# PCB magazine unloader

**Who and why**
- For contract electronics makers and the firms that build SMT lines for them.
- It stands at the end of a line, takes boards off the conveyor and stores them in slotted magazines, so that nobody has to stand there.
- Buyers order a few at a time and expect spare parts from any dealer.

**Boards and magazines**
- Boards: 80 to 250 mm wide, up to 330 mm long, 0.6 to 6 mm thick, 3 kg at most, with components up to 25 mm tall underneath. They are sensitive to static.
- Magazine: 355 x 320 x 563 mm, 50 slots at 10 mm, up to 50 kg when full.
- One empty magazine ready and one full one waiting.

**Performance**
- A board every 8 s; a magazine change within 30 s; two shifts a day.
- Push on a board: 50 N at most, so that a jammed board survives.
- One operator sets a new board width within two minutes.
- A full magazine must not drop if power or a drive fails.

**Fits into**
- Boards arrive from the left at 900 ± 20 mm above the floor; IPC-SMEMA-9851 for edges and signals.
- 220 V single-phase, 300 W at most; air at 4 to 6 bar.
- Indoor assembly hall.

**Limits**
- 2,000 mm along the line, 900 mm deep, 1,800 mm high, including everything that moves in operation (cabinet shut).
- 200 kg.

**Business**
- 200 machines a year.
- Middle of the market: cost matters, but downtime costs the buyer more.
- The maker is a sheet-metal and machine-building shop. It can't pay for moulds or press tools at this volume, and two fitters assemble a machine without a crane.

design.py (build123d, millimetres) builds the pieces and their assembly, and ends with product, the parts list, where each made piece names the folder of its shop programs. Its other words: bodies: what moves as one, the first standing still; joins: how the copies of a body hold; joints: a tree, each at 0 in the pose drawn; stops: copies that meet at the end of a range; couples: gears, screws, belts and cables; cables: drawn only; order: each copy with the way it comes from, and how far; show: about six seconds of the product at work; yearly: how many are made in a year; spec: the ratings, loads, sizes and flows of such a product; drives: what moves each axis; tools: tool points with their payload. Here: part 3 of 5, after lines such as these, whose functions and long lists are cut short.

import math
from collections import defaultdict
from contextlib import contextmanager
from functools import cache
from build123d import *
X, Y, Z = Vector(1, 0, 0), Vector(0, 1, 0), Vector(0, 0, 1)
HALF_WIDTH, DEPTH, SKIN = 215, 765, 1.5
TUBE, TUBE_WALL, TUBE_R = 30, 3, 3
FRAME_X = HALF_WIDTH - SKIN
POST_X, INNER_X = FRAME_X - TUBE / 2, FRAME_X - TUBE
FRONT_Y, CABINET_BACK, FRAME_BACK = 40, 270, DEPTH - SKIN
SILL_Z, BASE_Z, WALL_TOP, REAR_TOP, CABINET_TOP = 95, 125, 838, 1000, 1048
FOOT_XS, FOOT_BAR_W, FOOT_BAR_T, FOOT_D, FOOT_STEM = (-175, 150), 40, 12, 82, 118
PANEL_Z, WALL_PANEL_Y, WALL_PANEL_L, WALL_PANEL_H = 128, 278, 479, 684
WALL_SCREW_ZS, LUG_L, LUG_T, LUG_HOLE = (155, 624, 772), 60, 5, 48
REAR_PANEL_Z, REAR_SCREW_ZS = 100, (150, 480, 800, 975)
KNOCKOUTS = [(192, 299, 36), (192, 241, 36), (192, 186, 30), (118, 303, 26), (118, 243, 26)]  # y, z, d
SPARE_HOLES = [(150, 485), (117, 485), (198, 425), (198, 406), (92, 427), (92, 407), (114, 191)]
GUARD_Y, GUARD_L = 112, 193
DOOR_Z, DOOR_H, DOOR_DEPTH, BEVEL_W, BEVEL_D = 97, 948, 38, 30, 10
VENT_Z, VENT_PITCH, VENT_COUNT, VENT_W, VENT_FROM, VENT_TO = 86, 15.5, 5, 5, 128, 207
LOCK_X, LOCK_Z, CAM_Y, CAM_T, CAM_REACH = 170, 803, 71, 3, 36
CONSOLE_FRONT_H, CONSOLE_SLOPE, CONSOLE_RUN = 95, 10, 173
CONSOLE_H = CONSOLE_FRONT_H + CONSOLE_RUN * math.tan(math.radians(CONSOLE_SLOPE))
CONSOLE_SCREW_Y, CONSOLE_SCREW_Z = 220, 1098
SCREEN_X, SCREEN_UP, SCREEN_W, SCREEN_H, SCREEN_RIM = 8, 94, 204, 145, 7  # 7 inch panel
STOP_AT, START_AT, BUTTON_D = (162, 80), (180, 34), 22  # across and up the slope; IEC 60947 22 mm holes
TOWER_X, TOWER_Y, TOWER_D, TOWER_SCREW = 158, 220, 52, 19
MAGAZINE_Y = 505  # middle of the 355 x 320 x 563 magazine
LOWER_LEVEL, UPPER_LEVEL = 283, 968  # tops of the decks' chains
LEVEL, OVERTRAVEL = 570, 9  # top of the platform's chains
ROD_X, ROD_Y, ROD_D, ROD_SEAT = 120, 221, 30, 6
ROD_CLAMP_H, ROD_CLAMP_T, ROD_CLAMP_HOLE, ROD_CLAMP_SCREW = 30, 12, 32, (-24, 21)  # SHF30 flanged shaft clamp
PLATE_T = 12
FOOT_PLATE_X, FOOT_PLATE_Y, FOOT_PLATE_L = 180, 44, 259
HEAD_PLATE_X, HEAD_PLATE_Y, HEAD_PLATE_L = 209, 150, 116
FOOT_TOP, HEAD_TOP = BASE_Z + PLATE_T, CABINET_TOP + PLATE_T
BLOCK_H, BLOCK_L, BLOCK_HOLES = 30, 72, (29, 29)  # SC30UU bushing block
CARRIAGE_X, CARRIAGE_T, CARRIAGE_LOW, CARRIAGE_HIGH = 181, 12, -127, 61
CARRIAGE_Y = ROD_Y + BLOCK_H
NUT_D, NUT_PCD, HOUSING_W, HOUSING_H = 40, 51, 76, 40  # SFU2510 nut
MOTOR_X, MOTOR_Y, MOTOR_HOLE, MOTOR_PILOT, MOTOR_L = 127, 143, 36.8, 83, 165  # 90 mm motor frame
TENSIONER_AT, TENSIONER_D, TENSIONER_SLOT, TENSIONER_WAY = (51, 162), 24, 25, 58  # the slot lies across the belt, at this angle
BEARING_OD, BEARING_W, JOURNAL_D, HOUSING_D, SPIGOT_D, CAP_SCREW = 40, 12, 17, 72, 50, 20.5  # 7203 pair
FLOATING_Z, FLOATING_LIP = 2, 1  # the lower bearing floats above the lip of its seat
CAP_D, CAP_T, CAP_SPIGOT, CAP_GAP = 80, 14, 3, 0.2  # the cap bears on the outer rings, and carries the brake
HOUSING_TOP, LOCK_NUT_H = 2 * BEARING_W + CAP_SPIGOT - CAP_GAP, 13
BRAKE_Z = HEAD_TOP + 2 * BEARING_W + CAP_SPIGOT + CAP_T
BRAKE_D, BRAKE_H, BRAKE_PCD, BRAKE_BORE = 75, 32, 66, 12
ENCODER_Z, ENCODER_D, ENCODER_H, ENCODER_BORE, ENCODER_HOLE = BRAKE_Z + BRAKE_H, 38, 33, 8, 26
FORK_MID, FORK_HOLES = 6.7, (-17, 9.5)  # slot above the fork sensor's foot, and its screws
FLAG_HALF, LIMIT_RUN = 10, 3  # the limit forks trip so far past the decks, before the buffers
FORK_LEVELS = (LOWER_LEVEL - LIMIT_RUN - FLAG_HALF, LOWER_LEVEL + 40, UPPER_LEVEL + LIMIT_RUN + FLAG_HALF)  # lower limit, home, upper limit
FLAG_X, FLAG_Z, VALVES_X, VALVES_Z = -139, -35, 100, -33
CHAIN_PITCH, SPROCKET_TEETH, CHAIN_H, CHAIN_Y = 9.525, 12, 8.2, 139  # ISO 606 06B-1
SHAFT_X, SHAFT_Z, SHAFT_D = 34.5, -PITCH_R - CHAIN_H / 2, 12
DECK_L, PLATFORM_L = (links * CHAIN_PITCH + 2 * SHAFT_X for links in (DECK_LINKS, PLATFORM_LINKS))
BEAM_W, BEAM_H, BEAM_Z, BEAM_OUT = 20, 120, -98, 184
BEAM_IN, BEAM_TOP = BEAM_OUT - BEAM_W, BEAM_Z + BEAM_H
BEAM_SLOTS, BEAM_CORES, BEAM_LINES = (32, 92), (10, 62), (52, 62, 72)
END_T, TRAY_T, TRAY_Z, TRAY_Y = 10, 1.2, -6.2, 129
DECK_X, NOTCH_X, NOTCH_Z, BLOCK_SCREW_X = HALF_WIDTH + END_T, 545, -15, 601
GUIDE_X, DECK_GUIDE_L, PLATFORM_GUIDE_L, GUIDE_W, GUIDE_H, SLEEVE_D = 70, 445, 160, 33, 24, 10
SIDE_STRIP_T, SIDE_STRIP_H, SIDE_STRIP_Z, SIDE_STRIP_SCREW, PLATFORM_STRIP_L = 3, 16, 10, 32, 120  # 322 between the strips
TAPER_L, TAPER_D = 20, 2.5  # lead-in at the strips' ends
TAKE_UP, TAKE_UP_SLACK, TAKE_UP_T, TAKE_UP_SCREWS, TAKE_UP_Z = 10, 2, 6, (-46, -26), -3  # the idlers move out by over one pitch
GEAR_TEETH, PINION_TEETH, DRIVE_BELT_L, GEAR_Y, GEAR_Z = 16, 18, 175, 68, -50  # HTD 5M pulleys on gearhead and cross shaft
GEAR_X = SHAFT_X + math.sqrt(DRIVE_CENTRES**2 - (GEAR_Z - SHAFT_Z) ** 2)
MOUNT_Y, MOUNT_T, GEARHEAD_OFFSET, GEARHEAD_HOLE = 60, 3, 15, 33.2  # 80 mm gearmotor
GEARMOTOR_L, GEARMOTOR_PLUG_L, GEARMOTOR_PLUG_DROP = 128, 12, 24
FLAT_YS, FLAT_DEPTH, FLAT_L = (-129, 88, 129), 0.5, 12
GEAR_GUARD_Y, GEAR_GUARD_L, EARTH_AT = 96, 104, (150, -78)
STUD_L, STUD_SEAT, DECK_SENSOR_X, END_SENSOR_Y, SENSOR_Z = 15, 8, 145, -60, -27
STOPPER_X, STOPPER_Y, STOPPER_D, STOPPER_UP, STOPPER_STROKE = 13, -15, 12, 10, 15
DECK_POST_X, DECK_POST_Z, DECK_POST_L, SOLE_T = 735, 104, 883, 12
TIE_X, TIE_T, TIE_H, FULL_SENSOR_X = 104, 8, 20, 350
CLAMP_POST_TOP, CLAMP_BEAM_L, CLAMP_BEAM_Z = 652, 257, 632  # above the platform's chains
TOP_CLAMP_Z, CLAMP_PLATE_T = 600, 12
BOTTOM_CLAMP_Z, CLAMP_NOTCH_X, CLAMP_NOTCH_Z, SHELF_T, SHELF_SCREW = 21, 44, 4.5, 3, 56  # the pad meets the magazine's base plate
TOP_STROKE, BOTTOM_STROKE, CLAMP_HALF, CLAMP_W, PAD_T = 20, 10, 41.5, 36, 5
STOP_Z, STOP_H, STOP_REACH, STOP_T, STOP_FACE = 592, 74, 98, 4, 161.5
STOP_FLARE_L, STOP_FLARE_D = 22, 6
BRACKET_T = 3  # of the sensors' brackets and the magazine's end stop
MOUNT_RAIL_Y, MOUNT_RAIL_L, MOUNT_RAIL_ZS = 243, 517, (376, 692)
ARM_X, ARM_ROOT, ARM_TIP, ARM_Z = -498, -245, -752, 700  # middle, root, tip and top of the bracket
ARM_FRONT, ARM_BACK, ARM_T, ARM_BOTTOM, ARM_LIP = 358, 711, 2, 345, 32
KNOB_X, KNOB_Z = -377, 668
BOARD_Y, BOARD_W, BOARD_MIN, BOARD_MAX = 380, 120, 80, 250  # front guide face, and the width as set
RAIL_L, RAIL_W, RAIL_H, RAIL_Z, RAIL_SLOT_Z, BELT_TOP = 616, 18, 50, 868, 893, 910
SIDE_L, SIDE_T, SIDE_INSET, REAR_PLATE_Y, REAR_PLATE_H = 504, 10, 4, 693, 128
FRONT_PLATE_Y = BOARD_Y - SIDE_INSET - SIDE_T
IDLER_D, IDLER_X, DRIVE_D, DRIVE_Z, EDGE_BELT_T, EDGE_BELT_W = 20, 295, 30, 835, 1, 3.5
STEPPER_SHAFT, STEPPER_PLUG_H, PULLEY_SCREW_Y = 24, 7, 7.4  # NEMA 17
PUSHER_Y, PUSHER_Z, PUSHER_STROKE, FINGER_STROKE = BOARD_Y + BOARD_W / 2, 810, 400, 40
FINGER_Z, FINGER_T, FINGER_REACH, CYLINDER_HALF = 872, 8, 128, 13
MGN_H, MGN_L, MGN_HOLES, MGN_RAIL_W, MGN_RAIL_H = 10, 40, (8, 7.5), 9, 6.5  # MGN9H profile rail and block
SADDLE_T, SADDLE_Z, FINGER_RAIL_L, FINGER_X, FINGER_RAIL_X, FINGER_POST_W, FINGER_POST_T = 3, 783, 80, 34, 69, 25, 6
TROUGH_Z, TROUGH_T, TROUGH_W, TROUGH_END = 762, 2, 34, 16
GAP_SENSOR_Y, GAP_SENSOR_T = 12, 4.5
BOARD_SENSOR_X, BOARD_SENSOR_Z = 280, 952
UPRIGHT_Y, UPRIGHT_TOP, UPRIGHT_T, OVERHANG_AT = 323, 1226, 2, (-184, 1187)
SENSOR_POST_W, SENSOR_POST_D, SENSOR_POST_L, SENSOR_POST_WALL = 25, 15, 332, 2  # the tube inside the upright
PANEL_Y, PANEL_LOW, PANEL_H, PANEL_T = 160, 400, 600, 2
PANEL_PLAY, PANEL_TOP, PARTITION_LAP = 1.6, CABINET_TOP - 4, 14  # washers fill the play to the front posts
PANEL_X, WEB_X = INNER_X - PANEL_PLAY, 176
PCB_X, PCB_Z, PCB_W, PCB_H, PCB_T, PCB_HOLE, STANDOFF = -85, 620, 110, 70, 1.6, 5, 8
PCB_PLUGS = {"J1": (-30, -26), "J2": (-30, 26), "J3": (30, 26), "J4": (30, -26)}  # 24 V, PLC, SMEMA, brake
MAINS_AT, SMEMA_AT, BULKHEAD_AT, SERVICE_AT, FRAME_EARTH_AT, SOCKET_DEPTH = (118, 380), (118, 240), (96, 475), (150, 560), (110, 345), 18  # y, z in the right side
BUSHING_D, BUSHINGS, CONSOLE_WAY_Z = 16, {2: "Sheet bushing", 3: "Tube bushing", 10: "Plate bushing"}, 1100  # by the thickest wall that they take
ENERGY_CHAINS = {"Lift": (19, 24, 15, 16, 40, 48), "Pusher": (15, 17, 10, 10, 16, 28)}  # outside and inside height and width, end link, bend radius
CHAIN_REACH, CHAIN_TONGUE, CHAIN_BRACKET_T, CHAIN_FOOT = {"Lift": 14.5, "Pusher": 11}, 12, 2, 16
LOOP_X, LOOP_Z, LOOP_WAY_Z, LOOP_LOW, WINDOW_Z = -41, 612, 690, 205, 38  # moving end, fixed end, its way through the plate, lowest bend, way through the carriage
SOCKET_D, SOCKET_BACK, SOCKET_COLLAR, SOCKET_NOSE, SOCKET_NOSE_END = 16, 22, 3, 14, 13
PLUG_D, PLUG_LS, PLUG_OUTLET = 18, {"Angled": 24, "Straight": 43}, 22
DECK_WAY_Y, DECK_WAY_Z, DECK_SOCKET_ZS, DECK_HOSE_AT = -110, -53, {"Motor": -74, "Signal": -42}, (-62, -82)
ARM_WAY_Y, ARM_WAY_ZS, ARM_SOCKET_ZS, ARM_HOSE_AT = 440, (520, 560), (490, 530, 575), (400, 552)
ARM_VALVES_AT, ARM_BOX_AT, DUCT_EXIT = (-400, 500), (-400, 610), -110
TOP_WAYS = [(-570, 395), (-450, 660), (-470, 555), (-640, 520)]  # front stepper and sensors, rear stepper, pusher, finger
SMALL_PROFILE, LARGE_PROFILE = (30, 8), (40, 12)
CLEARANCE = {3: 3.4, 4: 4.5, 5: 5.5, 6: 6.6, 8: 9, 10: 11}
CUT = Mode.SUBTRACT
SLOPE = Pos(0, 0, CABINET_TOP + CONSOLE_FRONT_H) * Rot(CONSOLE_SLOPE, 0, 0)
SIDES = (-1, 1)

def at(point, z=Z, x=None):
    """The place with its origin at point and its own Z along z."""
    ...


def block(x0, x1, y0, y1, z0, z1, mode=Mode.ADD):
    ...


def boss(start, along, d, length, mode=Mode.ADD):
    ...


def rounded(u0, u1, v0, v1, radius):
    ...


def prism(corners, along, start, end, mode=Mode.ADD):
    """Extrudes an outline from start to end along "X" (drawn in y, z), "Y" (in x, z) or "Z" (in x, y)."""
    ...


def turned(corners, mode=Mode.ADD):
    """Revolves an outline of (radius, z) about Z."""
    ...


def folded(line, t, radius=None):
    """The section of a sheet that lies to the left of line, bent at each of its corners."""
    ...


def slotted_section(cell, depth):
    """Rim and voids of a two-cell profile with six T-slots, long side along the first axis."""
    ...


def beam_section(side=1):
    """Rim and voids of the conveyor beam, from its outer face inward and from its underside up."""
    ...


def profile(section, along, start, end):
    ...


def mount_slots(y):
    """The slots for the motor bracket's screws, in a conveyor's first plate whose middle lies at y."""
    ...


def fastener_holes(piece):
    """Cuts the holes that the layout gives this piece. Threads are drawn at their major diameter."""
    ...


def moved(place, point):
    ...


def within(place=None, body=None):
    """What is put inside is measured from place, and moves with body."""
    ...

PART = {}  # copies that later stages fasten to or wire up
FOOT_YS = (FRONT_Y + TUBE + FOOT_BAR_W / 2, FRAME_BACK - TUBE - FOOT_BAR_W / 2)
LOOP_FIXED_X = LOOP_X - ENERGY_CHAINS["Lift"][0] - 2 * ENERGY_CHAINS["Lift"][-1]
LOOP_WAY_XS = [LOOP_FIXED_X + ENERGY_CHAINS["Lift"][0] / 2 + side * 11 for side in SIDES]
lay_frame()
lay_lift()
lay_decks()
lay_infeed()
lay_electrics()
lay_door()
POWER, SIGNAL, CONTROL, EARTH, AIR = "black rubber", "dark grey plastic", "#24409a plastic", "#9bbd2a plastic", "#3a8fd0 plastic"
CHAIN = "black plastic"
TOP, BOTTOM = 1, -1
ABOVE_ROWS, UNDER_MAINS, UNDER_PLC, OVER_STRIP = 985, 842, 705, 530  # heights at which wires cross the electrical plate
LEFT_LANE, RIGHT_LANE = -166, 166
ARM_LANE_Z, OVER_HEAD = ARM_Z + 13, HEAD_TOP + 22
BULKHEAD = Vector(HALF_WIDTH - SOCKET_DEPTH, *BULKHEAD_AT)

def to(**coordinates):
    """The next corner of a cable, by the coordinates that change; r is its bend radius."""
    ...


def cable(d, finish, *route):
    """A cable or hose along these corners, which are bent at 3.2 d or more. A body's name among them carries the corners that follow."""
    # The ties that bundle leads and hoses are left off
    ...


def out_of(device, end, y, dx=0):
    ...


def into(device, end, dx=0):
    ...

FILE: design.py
def plug(name):
    return Vector(PCB_X + PCB_PLUGS[name][0], PANEL_Y + PANEL_T - STANDOFF - PCB_T, PCB_Z + PCB_PLUGS[name][1])


def wire_plate():
    """Supply, stop circuit, control and earth wires on the electrical plate, and the lift's motor and brake."""
    inside, motor_box = HALF_WIDTH - SOCKET_DEPTH, Vector(MOTOR_X - 68, MOTOR_Y, FOOT_TOP + 110)
    cable(6, POWER, (inside, *MAINS_AT), to(x=RIGHT_LANE + 8), to(z=ABOVE_ROWS + 8), *into("Circuit breaker", TOP))
    cable(4, POWER, out_of("Circuit breaker", BOTTOM, 118), to(z=UNDER_MAINS + 16), *into("Mains filter", BOTTOM))
    cable(4, POWER, out_of("Mains filter", TOP, 126, -8), to(z=ABOVE_ROWS), *into("Power supply", TOP))
    cable(4, POWER, out_of("Mains filter", TOP, 134, 8), to(z=ABOVE_ROWS), *into("Contactor", TOP))
    cable(4, POWER, out_of("Contactor", BOTTOM, 142), to(z=UNDER_MAINS), *into("Inverter", BOTTOM, -20))
    cable(4, POWER, out_of("Contactor", BOTTOM, 134), to(z=UNDER_MAINS), *into("Motor relay module", TOP))
    cable(6, POWER, out_of("Inverter", BOTTOM, 126, 15), to(z=UNDER_MAINS - 4), to(x=RIGHT_LANE), to(z=350), to(x=motor_box.X + 10), to(z=motor_box.Z))
    cable(6, POWER, out_of("Motor relay module", BOTTOM, 150, 25), into("Motor capacitors", TOP)[1])

    cable(4, CONTROL, out_of("Power supply", BOTTOM, 150, -15), to(z=UNDER_MAINS), to(x=LEFT_LANE), to(z=OVER_STRIP), *into("Terminal strip", TOP, -60))
    cable(3, CONTROL, out_of("Safety relay", BOTTOM, 155), to(z=UNDER_MAINS), to(x=LEFT_LANE - 4), to(z=OVER_STRIP), *into("Terminal strip", TOP, -45))
    cable(8, SIGNAL, out_of("Terminal strip", TOP, 150, 25), into("PLC", BOTTOM)[1])
    cable(3, CONTROL, out_of("Power supply", BOTTOM, 100, 15), to(z=UNDER_MAINS), *into("Safety relay", BOTTOM))
    cable(3, CONTROL, out_of("Safety relay", TOP, 104), to(z=ABOVE_ROWS), *into("Contactor", TOP))
    cable(4, SIGNAL, out_of("PLC", TOP, 110, 65), to(z=UNDER_MAINS), *into("Inverter", BOTTOM))
    for y, driver in ((118, "Stepper driver-1"), (126, "Stepper driver-2")):
        cable(3, CONTROL, out_of("Safety relay", BOTTOM, y, -8), to(z=UNDER_MAINS), *into(driver, TOP, 6))
    for y, device in ((134, "Stepper driver-1"), (139, "Stepper driver-2"), (144, "Motor relay module")):
        cable(3, SIGNAL, out_of("PLC", BOTTOM, y, 70), to(z=UNDER_PLC + 12), *into(device, BOTTOM))

    cable(3, CONTROL, plug("J1"), to(y=138), into("Terminal strip", TOP)[1])
    cable(4, SIGNAL, plug("J2"), to(y=98), into("PLC", BOTTOM)[1])
    cable(3, CONTROL, plug("J2") + X * 6, to(y=92), to(x=RIGHT_LANE - 16), to(z=UNDER_MAINS), *into("Inverter", BOTTOM, 10))
    cable(5, SIGNAL, plug("J3"), to(y=104), to(x=RIGHT_LANE + 10), to(z=390), to(y=SMEMA_AT[0], z=335), to(z=SMEMA_AT[1]), to(x=inside))
    cable(4, POWER, plug("J4"), to(y=106), to(x=LEFT_LANE + 6), to(z=OVER_HEAD), to(x=-55), to(y=ROD_Y), to(z=BRAKE_Z + 20), to(x=-BRAKE_D / 2))

    lug = PART["plate earth"]
    cable(3, EARTH, (inside, MAINS_AT[0], MAINS_AT[1] - 7), to(x=RIGHT_LANE - 20), to(x=100, y=140), *into("Earth terminal", BOTTOM))
    cable(3, EARTH, out_of("Earth terminal", BOTTOM, 150, 6), to(y=lug.Y, z=lug.Z), lug)
    lug = PART["frame earth"]
    cable(3, EARTH, out_of("Earth terminal", BOTTOM, 152, -8), to(z=365), to(x=POST_X - 9), to(y=lug.Y, z=lug.Z - 25), to(x=lug.X), lug)
    lug = PART["door earth"]
    cable(3, EARTH, out_of("Earth terminal", BOTTOM, 134, -8), to(z=300), to(x=lug.X - 15, y=85, z=260), "door", to(y=lug.Y, z=170), to(z=lug.Z), lug)
    lug = PART["motor earth"]
    cable(3, EARTH, out_of("Earth terminal", BOTTOM, 140, 1), to(z=385), to(x=lug.X, y=lug.Y), lug)
    lug = PART["foot earth"]
    cable(3, EARTH, out_of("Earth terminal", BOTTOM, 145, -3), to(z=300), to(x=lug.X - 30, y=lug.Y, z=200), to(z=lug.Z), lug)
    for y, device in ((147, "Mains filter"), (151, "Power supply"), (155, "Inverter")):
        cable(3, EARTH, out_of("Earth terminal", TOP, y), to(z=OVER_STRIP - 14), to(x=LEFT_LANE - 9), to(z=UNDER_MAINS + 6), *into(device, BOTTOM, 12))


def wire_console():
    """Screen, buttons, tower, and the sensors on the frame."""
    under = lambda x, up, depth: moved(SLOPE, (x, up, -depth))
    cable(5, SIGNAL, under(SCREEN_X - 60, SCREEN_UP + 4, 28), to(z=ABOVE_ROWS + 20), to(x=LEFT_LANE), to(z=UNDER_MAINS), *into("PLC", TOP, -55))
    cable(4, SIGNAL, under(*STOP_AT, 40), to(z=ABOVE_ROWS), *into("Safety relay", TOP))
    cable(4, SIGNAL, under(*START_AT, 36), to(z=HEAD_TOP + 15), to(y=92), to(z=ABOVE_ROWS + 10), *into("Safety relay", TOP))
    cable(4, SIGNAL, (TOWER_X, TOWER_Y, CABINET_TOP + CONSOLE_H), to(z=HEAD_TOP + 50), to(y=126), to(z=ABOVE_ROWS + 20), to(x=LEFT_LANE), to(z=UNDER_MAINS), *into("PLC", TOP, -55))
    cable(5, SIGNAL, (ENCODER_D / 2, ROD_Y, ENCODER_Z + 22), to(x=55), to(z=OVER_HEAD), to(y=134), to(z=ABOVE_ROWS + 20), *into("Inverter", TOP))
    x, z = OVERHANG_AT
    cable(3, POWER, (x, UPRIGHT_Y - 22, z), to(y=CABINET_BACK + 16), to(z=CONSOLE_WAY_Z), to(y=141), to(x=LEFT_LANE, z=HEAD_TOP), to(z=UNDER_MAINS), *into("PLC", TOP, -55))
    to_inverter = lambda dx: (to(z=UNDER_MAINS - 10), *into("Inverter", BOTTOM, dx))
    for k, (level, route) in enumerate(zip(FORK_LEVELS, (to_inverter(22), (to(z=UNDER_PLC), *into("PLC", BOTTOM, -65)), to_inverter(27)))):
        cable(3, POWER, (-POST_X, CABINET_BACK - TUBE - 2 * FORK_MID, level + FLAG_Z), to(y=102 + 5 * k), *route)
    y, z = SERVICE_AT
    cable(4, POWER, (HALF_WIDTH, y, z + 12), to(x=POST_X - 8), to(y=136, z=OVER_STRIP + 10), *into("Terminal strip", TOP, 50))


def conveyor_ends(x, level):
    """Where the leads enter a conveyor's motor plug, its middle sensor and its end sensor."""
    origin, under = Vector(x, MAGAZINE_Y, level), SENSOR_Z - 15.5
    motor = (GEAR_X + GEARHEAD_OFFSET, MOUNT_Y - GEARMOTOR_L - GEARMOTOR_PLUG_L, GEAR_Z - GEARMOTOR_PLUG_DROP)
    return origin + motor, origin + (DECK_SENSOR_X + 7, MOUNT_Y + MOUNT_T + 5.5, under), origin + (5.5, END_SENSOR_Y - 7, under)


def wire_decks():
    """Through the right mid post to two plugs on each root plate; each deck is wired from its sockets on the bench."""
    way_y, back = MAGAZINE_Y + DECK_WAY_Y, HALF_WIDTH + SOCKET_BACK
    downward = (out_of("Earth terminal", BOTTOM, 145, 9), to(z=PANEL_LOW - 8), to(x=POST_X + 3.9, y=148))
    upward = (out_of("Earth terminal", TOP, 143, 8), to(z=OVER_STRIP - 20), to(x=INNER_X + 3), to(y=120), to(z=UNDER_MAINS - 40), to(x=POST_X + 3.9, z=UNDER_MAINS))
    for k, (deck, level, earth) in enumerate((("lower deck", LOWER_LEVEL, downward), ("upper deck", UPPER_LEVEL, upward))):
        (motor, middle, end), z, lug = conveyor_ends(DECK_X, level), level + DECK_WAY_Z, PART[f"{deck} earth"]
        power, signal = (Vector(back, way_y, level + socket_z) for socket_z in DECK_SOCKET_ZS.values())
        to_plug = lambda dz, socket: (to(z=z + dz), to(y=CABINET_BACK + 20), to(y=way_y - 45, z=socket.Z), to(y=way_y - PLUG_OUTLET))
        cable(6, POWER, out_of("Motor relay module", BOTTOM, 142 - 10 * k, 12), to(z=UNDER_PLC - 15), to(x=POST_X - 1), *to_plug(-3.2, power))
        cable(3, EARTH, *earth, *to_plug(-1.9, power))
        cable(5, SIGNAL, out_of("PLC", BOTTOM, 137, 40 + 6 * k), to(z=UNDER_PLC - 30 + 6 * k), to(x=POST_X + 2.4), *to_plug(2.8, signal))
        cable(6, POWER, power + Y * 2, to(x=motor.X), motor)
        cable(3, EARTH, power - Y * 4, to(x=lug.X + 45), to(y=lug.Y, z=lug.Z), lug)
        cable(3, POWER, signal + Z * 3, to(x=middle.X + 30), to(y=middle.Y, z=middle.Z - 22), to(x=middle.X), middle)
        cable(3, POWER, signal + (0, 3, -2), to(x=back + 20), to(y=end.Y, z=end.Z - 18), to(x=end.X), end)
        if level == LOWER_LEVEL:
            full = Vector(DECK_X + FULL_SENSOR_X + 16, MAGAZINE_Y + BEAM_OUT + 8, level + BEAM_Z + BEAM_SLOTS[1] + 29.5)
            cable(3, POWER, signal + (0, -3, -2), to(x=DECK_X + 150), to(z=level + BEAM_Z - 4), to(x=full.X), to(y=full.Y), full)
        else:
            valve = Vector(DECK_X + STOPPER_X, MAGAZINE_Y + STOPPER_Y, level + DECK_HOSE_AT[1])
            cable(3, POWER, signal + (0, -3, -2), to(x=back + 29), to(y=way_y + 25, z=valve.Z - 6), to(y=valve.Y), to(x=valve.X + 11))
            between = (power.Z + signal.Z) / 2
            cable(4, AIR, BULKHEAD + Y * 7, to(x=RIGHT_LANE + 4), to(z=UNDER_MAINS - 40), to(x=POST_X - 3.3, z=UNDER_MAINS + 20), to(z=z + 2.3), to(y=CABINET_BACK + 20),
                  to(y=way_y - 30, z=between), to(y=way_y + 15), to(y=MAGAZINE_Y + DECK_HOSE_AT[0], z=valve.Z), to(x=valve.X), to(y=valve.Y - 12))


def wire_platform():
    """Motor lead, earth, sensor trunk and air hose run in an energy chain behind the electrical plate, and enter by the carriage plate's window."""
    height, *_, link, radius = ENERGY_CHAINS["Lift"]
    fixed, moving, chain_y = LOOP_FIXED_X + height / 2, LOOP_X - height / 2, PANEL_Y + PANEL_T + CHAIN_REACH["Lift"]
    bight = LOOP_LOW + (LEVEL - LOWER_LEVEL + OVERTRAVEL) / 2 - radius
    turn = lambda out: (to(z=bight - out, r=radius + out), to(x=moving + out, r=radius + out), "lift")
    cable(15, CHAIN, (fixed, chain_y, LOOP_Z - CHAIN_TONGUE - link), *turn(0), to(z=LEVEL - CHAIN_TONGUE - link))  # the links are drawn as one strand
    under, face = LEVEL + BEAM_Z - 6, CARRIAGE_Y + CARRIAGE_T

    def through_chain(way_x, out, back):
        """From a bushing in the plate to behind the carriage plate; out and back give the line's place in the links."""
        return (to(x=way_x), to(y=PANEL_Y + 22), to(z=LOOP_WAY_Z - 26), to(x=fixed - out, y=chain_y + back, z=LOOP_Z + CHAIN_TONGUE + 8), *turn(out), to(z=LEVEL + WINDOW_Z - back), to(y=face + 26 - back))

    (motor, middle, end), lug, (outer, inner) = conveyor_ends(-PLATFORM_L / 2, LEVEL), PART["platform earth"], LOOP_WAY_XS
    box = Vector(PLATFORM_L / 2 - 14, face + 30, LEVEL - 40)
    cable(6, POWER, out_of("Motor relay module", BOTTOM, 126, -15), to(z=LOOP_WAY_Z), *through_chain(outer - 3.1, 2.8, -3.3), to(z=under), to(y=face + 85), to(x=motor.X, y=motor.Y - 28, z=motor.Z), motor)
    cable(3, EARTH, out_of("Earth terminal", TOP, 139, -8), to(z=OVER_STRIP + 10), to(y=134, z=LOOP_WAY_Z - 60), to(z=LOOP_WAY_Z - 40), to(x=outer + 3.1, z=LOOP_WAY_Z), *through_chain(outer + 3.1, 2.8, 3.3)[1:], to(z=under + 3), to(y=face + 85), to(x=lug.X + 25, y=face + 135), to(y=lug.Y), to(z=lug.Z), lug)
    cable(6, SIGNAL, out_of("PLC", BOTTOM, 117, 55), to(z=LOOP_WAY_Z), *through_chain(inner - 3.1, -3.8, -3.3), to(z=under - 7), to(x=box.X), to(z=box.Z - 29))
    cable(6, AIR, BULKHEAD + Z * 4, to(x=RIGHT_LANE - 4), to(z=LOOP_WAY_Z), *through_chain(inner + 3.1, -3.8, 3.3), to(z=under), to(x=50), to(x=VALVES_X + 18, y=face + 10), to(z=LEVEL + VALVES_Z - 21))

    post_y, rear_y, under_beam = MAGAZINE_Y - BEAM_OUT, MAGAZINE_Y + BEAM_OUT, LEVEL + CLAMP_BEAM_Z - LARGE_PROFILE[0] / 2 - 2.5
    to_top = lambda k: (to(z=LEVEL + 75 - 8 * k), to(x=60, y=post_y + 2.5), to(x=30 - 6 * k), to(z=under_beam), to(y=post_y + CLAMP_BEAM_L + CLAMP_PLATE_T))
    to_rear = lambda y: (to(z=under - 7), to(y=rear_y + y), to(z=LEVEL + BOTTOM_CLAMP_Z), to(x=CLAMP_HALF))
    port = lambda dx: (Vector(VALVES_X + dx, face + 43, LEVEL + VALVES_Z), to(y=face + 56))
    to_box = lambda dx: (to(x=box.X - dx), to(y=MAGAZINE_Y + DECK_WAY_Y), to(z=under), to(y=box.Y + 12), to(z=box.Z - 29))
    with within(body="lift"):
        cable(4, AIR, *port(-5), *to_top(0))
        cable(4, AIR, *port(-15), *to_top(1))
        cable(3, POWER, box + Z * 29, *to_top(-1))
        cable(4, AIR, *port(5), *to_rear(12))
        cable(4, AIR, *port(15), *to_rear(26))
        cable(3, POWER, box + (6, 12, -29), *to_rear(40))
        cable(3, POWER, middle, to(z=LEVEL - 62), *to_box(6))
        cable(3, POWER, end, to(z=LEVEL - 56), to(y=end.Y - 22), *to_box(11))
        cable(4, POWER, (VALVES_X + 18, box.Y, box.Z - 22), to(x=box.X - 14))

def wire_infeed():
    """Through the left mid post to three sockets in the bay's wall; from their plugs up through the bracket's top."""
    (low, high), (hose_y, hose_z) = ARM_WAY_ZS, ARM_HOSE_AT
    to_socket = lambda z, k: (to(x=-POST_X), to(z=z), to(y=CABINET_BACK + 30), to(y=ARM_WAY_Y - 60, z=ARM_SOCKET_ZS[k]), to(y=ARM_WAY_Y - SOCKET_D / 2))
    plugs = [Vector(-HALF_WIDTH - PLUG_LS["Straight"], ARM_WAY_Y, z) for z in ARM_SOCKET_ZS]
    box, valves, under = Vector(*ARM_BOX_AT, ARM_Z - ARM_T - 28), Vector(*ARM_VALVES_AT, ARM_Z - ARM_T - 43), ARM_Z - 62
    front, rear, stroke, finger = (Vector(*point, ARM_Z) for point in TOP_WAYS)
    cable(5, SIGNAL, out_of("Stepper driver-1", BOTTOM, 129, 8), to(z=UNDER_PLC - 22), *to_socket(low - 3, 0))
    cable(5, SIGNAL, out_of("Stepper driver-2", BOTTOM, 123, 8), to(z=UNDER_PLC - 22), *to_socket(low + 3, 1))
    cable(6, SIGNAL, out_of("PLC", BOTTOM, 136, -55), to(z=UNDER_PLC), *to_socket(high + 3.1, 2))
    cable(6, SIGNAL, plugs[2], to(x=ARM_ROOT - 55), to(y=box.Y), to(z=box.Z + 14), to(x=box.X + 29))
    cable(4, POWER, valves + (0, -38, -5) + X * 10, to(z=under - 12), to(y=box.Y - 10), to(z=box.Z))
    stepper_z = DRIVE_Z - 21 - STEPPER_PLUG_H
    cable(5, SIGNAL, plugs[0], to(x=ARM_ROOT - 100), to(z=under), to(x=front.X + 2.5, y=front.Y), to(z=ARM_Z + 42), to(y=FRONT_PLATE_Y - 33), to(x=ARM_X), to(z=stepper_z))
    cable(5, SIGNAL, plugs[1], to(x=ARM_ROOT - 85), to(z=under - 25), to(y=rear.Y), to(x=rear.X), to(z=ARM_LANE_Z + 4), to(x=ARM_X - 150), "width", to(y=BOARD_Y + BOARD_W + SIDE_INSET + SIDE_T + 33), to(x=ARM_X), to(z=stepper_z))
    duct_y, on_top = FRONT_PLATE_Y - 5, lambda side: Vector(ARM_X + side * BOARD_SENSOR_X - 8.5, BOARD_Y + 21, BOARD_SENSOR_Z + 15.5)
    gap = Vector(ARM_X + RAIL_L / 2 + 3 + SKIN + GAP_SENSOR_T / 2, BOARD_Y + GAP_SENSOR_Y, BOARD_SENSOR_Z + 12)
    starts = [(on_top(side), to(z=BOARD_SENSOR_Z + 28.5), to(y=duct_y - 6)) for side in SIDES] + [(gap, to(z=BOARD_SENSOR_Z + 35), to(x=on_top(1).X - 9, y=duct_y - 6))]
    for k, (start, dz) in enumerate(zip(starts, (-5, -3.4, -6.6))):
        way = front + (-3.2, 3.3 * (k - 1), 0)
        cable(3, POWER, *start, to(z=RAIL_Z + 16), to(y=duct_y, z=RAIL_Z + dz), to(x=ARM_X + DUCT_EXIT + 6 * (k - 1)), to(z=ARM_Z + 90 - 6 * k), to(x=way.X, y=way.Y), to(z=under + 14 + 5 * k), to(y=box.Y + 14 - 6 * k), to(x=box.X - 55), to(x=box.X - 42, z=box.Z + 8), to(x=box.X - 29))

    y, z = SERVICE_AT
    cable(6, AIR, (HALF_WIDTH + 24, y + 25, z), to(y=y + 50), to(z=z - 40), to(x=HALF_WIDTH + 47, z=BULKHEAD.Z), to(y=BULKHEAD.Y), to(x=HALF_WIDTH + 20))
    regulator = Vector(KNOB_X, ARM_FRONT + 27, KNOB_Z)
    cable(6, AIR, BULKHEAD - Z * 4, to(x=RIGHT_LANE - 12), to(z=high - 3.1), to(x=-POST_X), to(y=CABINET_BACK + 30), to(y=hose_y - 50, z=hose_z), to(y=hose_y), to(x=ARM_ROOT - 30), to(x=ARM_ROOT - 70, y=regulator.Y), to(z=KNOB_Z), to(x=KNOB_X + 18))
    cable(4, AIR, regulator - X * 18, to(x=valves.X - 55), to(y=valves.Y, z=valves.Z + 35), to(x=valves.X - 35))

    rise = lambda start, z, way: (start, to(z=z), to(x=way.X, y=way.Y), to(z=ARM_LANE_Z))
    port_y = PUSHER_Y - 11 - CYLINDER_HALF
    for k, side in enumerate(SIDES):  # the pusher's two ends
        cable(4, AIR, *rise(valves + (-10, 4 + 10 * k, 0), under, stroke + (0, 2.2 * side, 0)), to(x=stroke.X + side * 90), "centring", to(x=ARM_X + side * (SIDE_L / 2 - 9), y=port_y - 14), to(z=PUSHER_Z + 24), to(y=port_y))
    cable(3, POWER, *rise(box + (-20, 12, 0), under + 8, stroke + (3.8, 0, 0)), to(y=stroke.Y - 40), "centring", to(x=ARM_X + SIDE_L / 2 - 3.5, y=port_y - 12), to(z=PUSHER_Z + 10), to(y=port_y))

    lug = PART["left side earth"]
    cable(3, EARTH, PART["infeed earth"], to(x=lug.X), lug)

    # The finger's lines roll in an energy chain, in a trough beside the pusher
    height, *_, link, radius = ENERGY_CHAINS["Pusher"]
    chain_y, chain_z, parked = PUSHER_Y - 16 + SIDE_T + MGN_H + SADDLE_T + CHAIN_REACH["Pusher"], TROUGH_Z + height / 2, ARM_X - PUSHER_STROKE / 2
    mouth = parked - CHAIN_TONGUE - link
    turn = lambda inward: (to(x=mouth - 2 - radius + inward, r=radius - inward), to(z=chain_z + 2 * radius - inward, r=radius - inward), "pusher")
    with within(body="centring"):
        cable(8.5, CHAIN, (ARM_X - CHAIN_TONGUE - link, chain_y, chain_z), *turn(0), to(x=mouth))  # the links are drawn as one strand
    lines = ((4, AIR, valves + (10, 4, 0), 2.5, -2.3), (3, POWER, box + (-20, 0, 0), -1.5, 0), (4, AIR, valves + (10, 14, 0), 2.5, 2.3))
    for k, (d, finish, start, inward, back) in enumerate(lines):
        cable(d, finish, *rise(start, under - 6, finger + (0, 4.2 * (k - 1), 0)), to(x=finger.X + 40), "centring", to(x=ARM_X, y=chain_y + back), to(x=ARM_X + 45 - inward), to(z=chain_z + inward), *turn(inward), to(x=parked + FINGER_X - 21))


wire_plate()
wire_console()
wire_decks()
wire_platform()
wire_infeed()

# ---------------------------------------------------------------------------------------------- made pieces: frame and walls

TUBE_LENGTHS = {
    "Side sill": FRAME_BACK - SKIN - FRONT_Y,
    "Top rail": CABINET_BACK - FRONT_Y,
    "Wall rail": FRAME_BACK - TUBE - CABINET_BACK,
    **dict.fromkeys(["Cross sill", "Rear sill", "Top cross rail"], 2 * INNER_X),
    **dict.fromkeys(["Left front post", "Right front post", "Left mid post", "Right mid post"], CABINET_TOP - TUBE - BASE_Z),
    **dict.fromkeys(["Left rear post", "Right rear post"], REAR_TOP - BASE_Z),
}


def frame_tube(piece):
    with BuildPart() as part:
        with BuildSketch():
            RectangleRounded(TUBE, TUBE, TUBE_R)
            Rectangle(TUBE - 2 * TUBE_WALL, TUBE - 2 * TUBE_WALL, mode=CUT)
        extrude(amount=TUBE_LENGTHS[piece])
        fastener_holes(piece)
    return part.part


def make_side_sill():
    return frame_tube("Side sill")


def make_top_rail():
    return frame_tube("Top rail")


def make_wall_rail():
    return frame_tube("Wall rail")


def make_cross_sill():
    return frame_tube("Cross sill")


def make_rear_sill():
    return frame_tube("Rear sill")


def make_top_cross_rail():
    return frame_tube("Top cross rail")


def make_left_front_post():
    return frame_tube("Left front post")


def make_right_front_post():
    return frame_tube("Right front post")


def make_left_mid_post():
    return frame_tube("Left mid post")


def make_right_mid_post():
    return frame_tube("Right mid post")


def make_left_rear_post():
    return frame_tube("Left rear post")


def make_right_rear_post():
    return frame_tube("Right rear post")


def make_foot_bar():
    with BuildPart() as part:
        block(-INNER_X, INNER_X, -FOOT_BAR_W / 2, FOOT_BAR_W / 2, 0, FOOT_BAR_T)
        fastener_holes("Foot bar")
    return part.part


def make_sensor_post():
    with BuildPart() as part:
        with BuildSketch():
            RectangleRounded(SENSOR_POST_W, SENSOR_POST_D, SENSOR_POST_WALL)
            Rectangle(SENSOR_POST_W - 2 * SENSOR_POST_WALL, SENSOR_POST_D - 2 * SENSOR_POST_WALL, mode=CUT)
        extrude(amount=SENSOR_POST_L)
        fastener_holes("Sensor post")
    return part.part


def make_wall_lug():
    with BuildPart() as part:
        block(0, LUG_T, 0, LUG_L, -12, 12)
        fastener_holes("Wall lug")
    return part.part


def make_left_cabinet_side():
    """With the knock-outs for sockets and air unit, which stay shut when the boards flow from the left."""
    with BuildPart() as part:
        block(0, SKIN, 0, CABINET_BACK - FRONT_Y, 0, CABINET_TOP - PANEL_Z)
        with BuildSketch(Plane.YZ):
            for y, z, d in KNOCKOUTS:
                with Locations((y - FRONT_Y, z - PANEL_Z)):
                    Circle(d / 2)
                    Circle(d / 2 - SKIN, mode=CUT)
                    for angle in (45, 135):
                        Rectangle(d + 2, 4, rotation=angle, mode=CUT)
            with Locations([(y - FRONT_Y, z - PANEL_Z) for y, z in SPARE_HOLES]):
                Circle(2.75)
        extrude(amount=SKIN, mode=CUT)
        fastener_holes("Left cabinet side")
    return part.part


def make_right_cabinet_side():
    with BuildPart() as part:
        block(0, SKIN, 0, CABINET_BACK - FRONT_Y, 0, CABINET_TOP - PANEL_Z)
        fastener_holes("Right cabinet side")
    return part.part


def make_wall_panel():
    with BuildPart() as part:
        prism(rounded(0, WALL_PANEL_L, 0, WALL_PANEL_H, 2), "X", 0, SKIN)
        fastener_holes("Wall panel")
    return part.part


def make_rear_panel():
    """Its return covers the right rear post, and its top is folded in between the posts."""
    height, lip_x = REAR_TOP - REAR_PANEL_Z, INNER_X - 1
    with BuildPart() as part:
        prism(folded([(HALF_WIDTH, -TUBE - SKIN), (HALF_WIDTH, 0), (-FRAME_X, 0)], SKIN), "Z", 0, height)
        block(-lip_x - 2, lip_x + 2, -SKIN, 0, height - 4.5, height, CUT)
        prism(folded([(0, height - 10), (0, height), (-20, height)], SKIN), "X", -lip_x, lip_x)
        fastener_holes("Rear panel")
    return part.part


def make_belt_guard():
    with BuildPart() as part:
        prism(rounded(-FRAME_X + 4, FRAME_X - 4, 0, GUARD_L, 5), "Z", 0, SKIN)
        fastener_holes("Belt guard")
    return part.part


def make_sensor_upright():
    """An angle round the sensor post; its head widens into a guard in front of the magazine's top."""
    t, height, width = UPRIGHT_T, UPRIGHT_TOP - WALL_TOP, 29
    with BuildPart() as part:
        prism(folded([(0, 16), (0, 0), (width, 0)], t), "Z", 4, height)
        prism([(width - 1, 210), (110, 300), (110, height - 34), (42, height - 22), (42, height), (width - 1, height)], "Y", 0, t)
        fastener_holes("Sensor upright")
    return part.part


# ---------------------------------------------------------------------------------------------- door and console


def make_door():
    flat, lip_x = HALF_WIDTH - BEVEL_W, HALF_WIDTH - BEVEL_W - 8
    bevel = Vector(BEVEL_W, BEVEL_D).normalized()
    vent_end, across = Vector(flat, 0) + bevel * (VENT_TO - flat), Z.cross(bevel) * 4
    with BuildPart() as part:
        prism(folded([(-HALF_WIDTH, DOOR_DEPTH), (-HALF_WIDTH, BEVEL_D), (-flat, 0), (flat, 0), (HALF_WIDTH, BEVEL_D), (HALF_WIDTH, DOOR_DEPTH)], SKIN), "Z", 0, DOOR_H)
        # stiffening lips at top and bottom, with their reliefs
        block(-lip_x - 2, lip_x + 2, 0, SKIN, 0, 4.5, CUT)
        block(-lip_x - 2, lip_x + 2, 0, SKIN, DOOR_H - 4.5, DOOR_H, CUT)
        prism(folded([(0, 10), (0, 0), (20, 0)], SKIN), "X", -lip_x, lip_x)
        prism(folded([(20, DOOR_H), (0, DOOR_H), (0, DOOR_H - 10)], SKIN), "X", -lip_x, lip_x)
        # vents, which run round the bevels
        vent = [(VENT_FROM, -2), (flat, -2), tuple(vent_end - across)[:2], tuple(vent_end + across)[:2], (VENT_FROM, 4)]
        for side in SIDES:
            for z in (VENT_Z + k * VENT_PITCH for k in range(VENT_COUNT)):
                prism([(side * x, y) for x, y in vent][::side], "Z", z - VENT_W / 2, z + VENT_W / 2, CUT)
        fastener_holes("Door")
    return part.part


def make_lock_cam():
    with BuildPart() as part:
        with BuildSketch():
            with Locations((CAM_REACH / 2 - 5, 0)):
                SlotOverall(CAM_REACH + 10, 20)
            Rectangle(8.2, 8.2, mode=CUT)
        extrude(amount=CAM_T)
    return part.part


def console_height(y):
    return CONSOLE_FRONT_H + y * math.tan(math.radians(CONSOLE_SLOPE))


def make_console_skirt():
    bend = 2 * SKIN + 1
    with BuildPart() as part:
        prism(folded([(-HALF_WIDTH, CABINET_BACK), (-HALF_WIDTH, 0), (HALF_WIDTH, 0), (HALF_WIDTH, CABINET_BACK)], SKIN), "Z", 0, CONSOLE_H)
        prism([(-1, console_height(bend)), (bend, console_height(bend)), (CONSOLE_RUN, CONSOLE_H), (CONSOLE_RUN, CONSOLE_H + 1), (-1, CONSOLE_H + 1)], "X", -HALF_WIDTH, HALF_WIDTH, CUT)
        fastener_holes("Console skirt")
    return part.part


def make_console_top():
    with BuildPart() as part:
        prism(folded([(CABINET_BACK, 2), (CABINET_BACK, CONSOLE_H), (CONSOLE_RUN, CONSOLE_H), (SKIN, console_height(SKIN))], SKIN), "X", -FRAME_X, FRAME_X)
        with BuildSketch(Plane(Pos(0, 0, -CABINET_TOP) * SLOPE)):
            with Locations((SCREEN_X, SCREEN_UP)):
                RectangleRounded(SCREEN_W - 2 * SCREEN_RIM + 1, SCREEN_H - 2 * SCREEN_RIM + 1, 1)
            with Locations([(side * FRAME_X, SKIN) for side in SIDES]):
                Rectangle(4, 4)
        extrude(amount=-SKIN, mode=CUT)
        fastener_holes("Console top")
    return part.part


def make_console_lug():
    with BuildPart() as part:
        prism(folded([(-34, 0), (0, 0), (0, CONSOLE_SCREW_Z - HEAD_TOP + 12)], 3), "Y", -18, 18)
        fastener_holes("Console lug")
    return part.part


def make_electrical_plate():
    """Its web runs up to the head plate, and with the partition shuts the mains off from the lift."""
    reach = PANEL_Y - FRONT_Y - 4
    with BuildPart() as part:
        prism(folded([(PANEL_X, -reach), (PANEL_X, PANEL_T), (-PANEL_X, PANEL_T), (-PANEL_X, -reach)], PANEL_T), "Z", 0, PANEL_H)
        prism([(-reach - 1, 40), (-14, 40, 5), (-14, PANEL_H - 40, 5), (-reach - 1, PANEL_H - 40)], "X", -PANEL_X, PANEL_X, CUT)
        block(-WEB_X, WEB_X, 0, PANEL_T, PANEL_H, PANEL_TOP - PANEL_LOW)
        fastener_holes("Electrical plate")
    return part.part


def make_partition():
    """Shuts the cabinet under the electrical plate; it is cut out round the lift motor and the tension roller's nut."""
    top, motor, box, nut = PANEL_LOW + PARTITION_LAP - FOOT_TOP, MOTOR_X - 48, MOTOR_X - 71, TENSIONER_AT[0] - 15
    rim = [(-WEB_X, 8), (nut - 4, 8), (nut - 4, 15), (motor, 15), (motor, 35), (box, 35), (box, 113), (motor, 113), (motor, MOTOR_L + 3), (WEB_X, MOTOR_L + 3), (WEB_X, top), (-WEB_X, top)]
    with BuildPart() as part:
        prism(rim, "Y", -SKIN, 0)
        prism(folded([(-22, 0), (0, 0), (0, 10)], SKIN), "X", -WEB_X, nut - 4)
        fastener_holes("Partition")
    return part.part


def make_interface_board():
    """Relays for the SMEMA handshake and the lift's brake."""
    with BuildPart() as part:
        with BuildSketch():
            Rectangle(PCB_W, PCB_H)
            with GridLocations(PCB_W - 2 * PCB_HOLE, PCB_H - 2 * PCB_HOLE, 2, 2):
                Circle(1.6, mode=CUT)
        extrude(amount=PCB_T)
    return part.part


# ---------------------------------------------------------------------------------------------- lift

ROD_L, ROD_CHAMFER, ROD_LEAD_IN = HEAD_TOP + ROD_CLAMP_H + 2 - FOOT_TOP + ROD_SEAT, 0.5, 2
ROD_SEAT_D, SEAT_CHAMFER, FLOATING_OD = ROD_D + 0.02, 0.5, 35  # the last is a 6003's
FLOATING_SEAT_D, FLOATING_LIP_D = FLOATING_OD + 0.02, 31


def chamfered_seats(xs, z, out, d, depth):
    r = d / 2
    with Locations([at((x, 0, z), -out) for x in xs]):
        Cylinder(r, depth, align=(Align.CENTER, Align.CENTER, Align.MIN), mode=CUT)
        Cone(r + SEAT_CHAMFER, r, SEAT_CHAMFER, align=(Align.CENTER, Align.CENTER, Align.MIN), mode=CUT)


def make_foot_plate():
    with BuildPart() as part:
        prism(rounded(-FOOT_PLATE_X, FOOT_PLATE_X, FOOT_PLATE_Y - ROD_Y, FOOT_PLATE_Y + FOOT_PLATE_L - ROD_Y, 6), "Z", 0, PLATE_T)
        chamfered_seats((-ROD_X, ROD_X), PLATE_T, Z, ROD_SEAT_D, ROD_SEAT)
        chamfered_seats((0,), PLATE_T, Z, FLOATING_SEAT_D, PLATE_T - FLOATING_LIP)
        boss((0, 0, 0), Z, FLOATING_LIP_D, FLOATING_LIP, CUT)
        with BuildSketch(Plane.XY.shift_origin((0, -ROD_Y, 0))):
            with Locations(TENSIONER_AT):
                SlotOverall(TENSIONER_SLOT, 8.5, rotation=TENSIONER_WAY)
            with Locations([(x, FOOT_YS[0]) for x in FOOT_XS]):  # room for the stems of the front feet
                Circle(7)
        extrude(amount=PLATE_T, mode=CUT)
        fastener_holes("Foot plate")
    return part.part


def make_head_plate():
    with BuildPart() as part:
        prism(rounded(-HEAD_PLATE_X, HEAD_PLATE_X, HEAD_PLATE_Y - ROD_Y, HEAD_PLATE_Y + HEAD_PLATE_L - ROD_Y, 6), "Z", 0, PLATE_T)
        chamfered_seats((-ROD_X, ROD_X), 0, -Z, ROD_SEAT_D, PLATE_T)
        boss((0, 0, 0), Z, SPIGOT_D, PLATE_T, CUT)
        fastener_holes("Head plate")
    return part.part


def make_guide_rod():
    """Its top has a shallow lead-in, over which the bushings' seals slide."""
    r = ROD_D / 2
    with BuildPart() as part:
        turned([(0, 0), (r - ROD_CHAMFER, 0), (r, ROD_CHAMFER), (r, ROD_L - ROD_LEAD_IN), (r - ROD_CHAMFER, ROD_L), (0, ROD_L)])
        fastener_holes("Guide rod")
    return part.part


SPIGOT_L, SHOULDER_D = 10, 33


def make_bearing_housing():
    """Seats the pair of 7203 bearings from which the screw hangs."""
    r, spigot, bore, top = HOUSING_D / 2, SPIGOT_D / 2 - 0.015, BEARING_OD / 2, HOUSING_TOP
    with BuildPart() as part:
        turned([(SHOULDER_D / 2, -SPIGOT_L), (spigot - 1, -SPIGOT_L), (spigot, 1 - SPIGOT_L), (spigot, 0), (r, 0), (r, top - 0.5), (r - 0.5, top), (bore + 0.5, top), (bore, top - 0.5), (bore, 0), (SHOULDER_D / 2, 0)])
        fastener_holes("Bearing housing")
    return part.part


def make_bearing_cap():
    """Its spigot clamps the outer rings, and centres the brake on the screw."""
    r, spigot, bore, top = CAP_D / 2, BEARING_OD / 2 - 0.015, SHOULDER_D / 2, CAP_SPIGOT + CAP_T
    with BuildPart() as part:
        turned([(bore, 0), (spigot - 0.5, 0), (spigot, 0.5), (spigot, CAP_SPIGOT), (r, CAP_SPIGOT), (r, top - 0.5), (r - 0.5, top), (bore, top)])
        fastener_holes("Bearing cap")
    return part.part


def chain_angle(chain):
    with BuildPart() as part:
        prism(folded([(-CHAIN_FOOT - 7, 0), (0, 0), (0, CHAIN_REACH[chain] + 6)], CHAIN_BRACKET_T), "Z", -CHAIN_TONGUE, CHAIN_TONGUE)
        fastener_holes(f"{chain} chain bracket")
    return part.part


def make_lift_chain_bracket():
    return chain_angle("Lift")


def make_pusher_chain_bracket():
    return chain_angle("Pusher")


def make_limit_flag():
    blade = CABINET_BACK - TUBE - FORK_MID + SKIN / 2 - CARRIAGE_Y
    with BuildPart() as part:
        prism(folded([(0, 0), (-29, 0), (-29, blade), (-49, blade)], SKIN), "Z", -FLAG_HALF, FLAG_HALF)
        fastener_holes("Limit flag")
    return part.part


def make_carriage_plate():
    with BuildPart() as part:
        prism(rounded(-CARRIAGE_X, CARRIAGE_X, CARRIAGE_LOW, CARRIAGE_HIGH, 3), "Y", 0, CARRIAGE_T)
        prism(rounded(-72, 72, -105, -62, 10), "Y", 0, CARRIAGE_T, CUT)
        prism(rounded(LOOP_X - 23, LOOP_X + 3, WINDOW_Z - 12, WINDOW_Z + 12, 6), "Y", 0, CARRIAGE_T, CUT)  # for the energy chain's lines
        fastener_holes("Carriage plate")
    return part.part


NUT_SEAT_D = NUT_D + 0.03


def make_nut_housing():
    with BuildPart() as part:
        block(-HOUSING_W / 2, HOUSING_W / 2, -BLOCK_H, BLOCK_H, 0, HOUSING_H)
        with Locations((0, 0, HOUSING_H)):
            Hole(NUT_SEAT_D / 2)
        chamfer(part.edges().filter_by(GeomType.CIRCLE).sort_by(Axis.Z)[0], 0.5)
        fastener_holes("Nut housing")
    return part.part


def platform_arm(piece, driven=False):
    """A cantilever from the carriage plate, and the end plate of the platform's conveyor."""
    front = MAGAZINE_Y - BEAM_OUT - CARRIAGE_Y - CARRIAGE_T
    end = front + 2 * BEAM_OUT
    with BuildPart() as part:
        prism([(0, CARRIAGE_LOW), (front, CARRIAGE_LOW), (200, BEAM_Z), (end, BEAM_Z), (end, TRAY_Z), (front, TRAY_Z, 5), (28, CARRIAGE_HIGH, 5), (0, CARRIAGE_HIGH)], "X", 0, END_T)
        if driven:
            mount_slots(front + BEAM_OUT)
        fastener_holes(piece)
    return part.part


def make_left_platform_arm():
    return platform_arm("Left platform arm", driven=True)


def make_right_platform_arm():
    return platform_arm("Right platform arm")


def make_magazine_end_stop():
    with BuildPart() as part:
        prism(rounded(-60, 60, -27, 8, 3), "X", 0, BRACKET_T)  # low enough for tall parts under a board in the lowest slot
        fastener_holes("Magazine end stop")
    return part.part


def make_clamp_shelf():
    """Holds the side clamp level with the magazine's base; it hangs on the beam by two ears."""
    half, ear, relief, low = 42, SHELF_SCREW + 11, -3 * SHELF_T, -50
    side = [(half, low), (ear, -20), (ear, 1), (half + SHELF_T, 1), (half + SHELF_T, relief), (half, relief)]
    with BuildPart() as part:
        prism(folded([(52, 0), (0, 0), (0, relief - 1)], SHELF_T), "X", -half, half)
        prism(side + [(-x, z) for x, z in side[::-1]], "Y", 0, SHELF_T)
        fastener_holes("Clamp shelf")
    return part.part


def make_clamp_plate():
    """Closes the clamp beam, and has the top clamp's own hole pattern."""
    cell = LARGE_PROFILE[0]
    with BuildPart() as part:
        block(-cell, cell, 0, CLAMP_PLATE_T, -cell / 2, cell / 2)
        fastener_holes("Clamp plate")
    return part.part


def make_clamp_pad():
    with BuildPart() as part:
        prism(rounded(-38, 38, -14, 14, 4), "Z", 0, PAD_T)
    return part.part


# ---------------------------------------------------------------------------------------------- profiles, decks and conveyors

PROFILES = {  # section and length
    "Clamp post": (LARGE_PROFILE, CLAMP_POST_TOP - BEAM_Z),
    "Clamp beam": (LARGE_PROFILE, CLAMP_BEAM_L),
    "Deck post": (SMALL_PROFILE, DECK_POST_L),
    "Mounting rail": (SMALL_PROFILE, MOUNT_RAIL_L),
}


def slotted_profile(piece):
    size, length = PROFILES[piece]
    with BuildPart() as part:
        profile(slotted_section(*size), "Z", 0, length)
        fastener_holes(piece)
    return part.part


def make_clamp_post():
    return slotted_profile("Clamp post")


def make_clamp_beam():
    return slotted_profile("Clamp beam")


def make_deck_post():
    return slotted_profile("Deck post")


def make_mounting_rail():
    return slotted_profile("Mounting rail")


def make_magazine_top_stop():
    """Locates the magazine's top plate against the clamp post; its end is flared as a lead-in."""
    cell = LARGE_PROFILE[0]
    face = BEAM_OUT + cell / 2 - STOP_FACE
    with BuildPart() as part:
        prism(folded([(STOP_REACH - cell + STOP_FLARE_L, face - STOP_FLARE_D), (STOP_REACH - cell, face), (0, face), (0, -16)], STOP_T), "Z", -STOP_H / 2, STOP_H / 2)
        fastener_holes("Magazine top stop")
    return part.part


def deck_beam(piece, side):
    with BuildPart() as part:
        profile(beam_section(side), "X", 0, DECK_L)
        block(NOTCH_X, DECK_L, 0, side * BEAM_W, NOTCH_Z - BEAM_Z, BEAM_H, CUT)
        fastener_holes(piece)
    return part.part


def make_front_deck_beam():
    return deck_beam("Front deck beam", 1)


def make_rear_deck_beam():
    return deck_beam("Rear deck beam", -1)


def make_platform_beam():
    with BuildPart() as part:
        profile(beam_section(), "X", 0, PLATFORM_L)
        fastener_holes("Platform beam")
    return part.part


def make_rear_platform_beam():
    """Notched for the side clamp's pad."""
    with BuildPart() as part:
        profile(beam_section(), "X", 0, PLATFORM_L)
        block(PLATFORM_L / 2 - CLAMP_NOTCH_X, PLATFORM_L / 2 + CLAMP_NOTCH_X, 0, BEAM_W, CLAMP_NOTCH_Z - BEAM_Z, BEAM_H, CUT)
        fastener_holes("Rear platform beam")
    return part.part


def lead_in_outline(side):
    length = DECK_L + END_T - NOTCH_X
    return [(x, side * y) for x, y in [(0, 0), (length, 0), (length, BEAM_W - 3), (length - 18, BEAM_W + 3), (0, BEAM_W + 3)]][::side]


def lead_in_block(piece, side):
    with BuildPart() as part:
        prism(lead_in_outline(side), "Z", 0, BEAM_TOP - NOTCH_Z)
        fastener_holes(piece)
    return part.part


def make_front_lead_in_block():
    return lead_in_block("Front lead-in block", 1)


def make_rear_lead_in_block():
    return lead_in_block("Rear lead-in block", -1)


def chain_guide(piece, length):
    with BuildPart() as part:
        block(-length / 2, length / 2, 0, GUIDE_W, -CHAIN_H - GUIDE_H, -CHAIN_H)
        fastener_holes(piece)
    return part.part


def make_deck_chain_guide():
    return chain_guide("Deck chain guide", DECK_GUIDE_L)


def make_platform_chain_guide():
    return chain_guide("Platform chain guide", PLATFORM_GUIDE_L)


def strip_outline(length, both_ends):
    """A side strip seen from above; it thins toward the gap between lift and deck, so that a magazine finds its way in."""
    t, thin = SIDE_STRIP_T, SIDE_STRIP_T - TAPER_D
    far = [(length, thin), (length - TAPER_L, t)] if both_ends else [(length, t)]
    return [(0, 0), (length, 0), *far, (TAPER_L, t), (0, thin)]


SIDE_STRIPS = {"Deck side strip": (NOTCH_X, False), "Platform side strip": (PLATFORM_STRIP_L, True)}


def side_strip(piece):
    with BuildPart() as part:
        prism(strip_outline(*SIDE_STRIPS[piece]), "Z", -SIDE_STRIP_H / 2, SIDE_STRIP_H / 2)
        fastener_holes(piece)
    return part.part


def make_deck_side_strip():
    return side_strip("Deck side strip")


def make_platform_side_strip():
    return side_strip("Platform side strip")


def make_take_up_plate():
    """Carries an idler; it is drawn out along its slot until the chain is taut, and clamped to the beam."""
    first, last = TAKE_UP_SCREWS[0] - TAKE_UP, TAKE_UP_SCREWS[1] + TAKE_UP_SLACK
    with BuildPart() as part:
        prism(rounded(first - 8, 9, TAKE_UP_Z - 10, TAKE_UP_Z + 10, 2), "Y", -TAKE_UP_T / 2, TAKE_UP_T / 2)
        with BuildSketch(Plane.XZ):
            with Locations(((first + last) / 2, TAKE_UP_Z)):
                SlotCenterToCenter(last - first, CLEARANCE[6])
        extrude(amount=TAKE_UP_T, both=True, mode=CUT)
        fastener_holes("Take-up plate")
    return part.part


def make_deck_root_plate():
    with BuildPart() as part:
        prism(rounded(CABINET_BACK - TUBE - MAGAZINE_Y, DEPTH - MAGAZINE_Y, BEAM_Z, TRAY_Z, 3), "X", 0, END_T)
        mount_slots(0)
        fastener_holes("Deck root plate")
    return part.part


def make_deck_end_plate():
    step_y = BEAM_IN - 4
    half = [(BEAM_OUT, BEAM_Z), (BEAM_OUT, NOTCH_Z), (step_y, NOTCH_Z), (step_y, TRAY_Z)]
    with BuildPart() as part:
        prism(half + [(-y, z) for y, z in half[::-1]], "X", 0, END_T)
        fastener_holes("Deck end plate")
    return part.part


def tray(piece, length):
    with BuildPart() as part:
        prism(rounded(-END_T, length + END_T, 5 - TRAY_Y, TRAY_Y - 5, 2), "Z", 0, TRAY_T)
        prism(folded([(TRAY_Y, -9), (TRAY_Y, TRAY_T), (-TRAY_Y, TRAY_T), (-TRAY_Y, -9)], TRAY_T), "X", SHAFT_X + 18, length - 8)
        fastener_holes(piece)
    return part.part


def make_deck_tray():
    return tray("Deck tray", DECK_L)


def make_platform_tray():
    return tray("Platform tray", PLATFORM_L)


def make_motor_bracket():
    with BuildPart() as part:
        prism(folded([(DECK_SENSOR_X + 20, MOUNT_T), (0, MOUNT_T), (0, -42)], MOUNT_T), "Z", -42, 42)
        # a slanted throat lets the cross shaft out; the web below it keeps fingers from the belt's nip
        prism([(-1, 14), (9, 14), (9, 37), (SHAFT_X - 4, 20, 4), (SHAFT_X + 8, 20, 4), (SHAFT_X + 8, 43), (-1, 43)], "Y", -43, MOUNT_T, CUT)
        fastener_holes("Motor bracket")
    return part.part


def make_gear_guard():
    with BuildPart() as part:
        prism(folded([(0, 22), (0, 0), (GEAR_GUARD_L, 0), (GEAR_GUARD_L, -29)], SKIN), "Z", -30, 42)
        prism(folded([(-29, -36), (SKIN, -36), (SKIN, -28)], SKIN), "X", 5, GEAR_GUARD_L - 4)
        prism([(SHAFT_X - 9, 43), (SHAFT_X - 9, 18, 6), (SHAFT_X + 9, 18, 6), (SHAFT_X + 9, 43)], "Y", 0, SKIN, CUT)
        fastener_holes("Gear guard")
    return part.part


SHAFT_L = 2 * BEAM_IN - 2


def make_cross_shaft():
    with BuildPart() as part:
        boss((0, -SHAFT_L / 2, 0), Y, SHAFT_D, SHAFT_L)
        chamfer(part.edges().filter_by(GeomType.CIRCLE), 0.5)
        for y in FLAT_YS:
            block(-SHAFT_D, SHAFT_D, y - FLAT_L / 2, y + FLAT_L / 2, SHAFT_D / 2 - FLAT_DEPTH, SHAFT_D, CUT)
    return part.part


STUD_D, STUD_SEAT_D = 14, 9.99


def make_idler_stud():
    end, seat = STUD_L + STUD_SEAT, STUD_SEAT_D / 2
    with BuildPart() as part:
        turned([(CLEARANCE[6] / 2, 0), (STUD_D / 2, 0), (STUD_D / 2, STUD_L), (seat, STUD_L), (seat, end - 0.4), (seat - 0.4, end), (CLEARANCE[6] / 2, end)])
    return part.part


def make_post_sole():
    cell = SMALL_PROFILE[0]
    with BuildPart() as part:
        prism(rounded(-cell, cell, -cell / 2, cell / 2, 2), "Z", 0, SOLE_T)
        fastener_holes("Post sole")
    return part.part
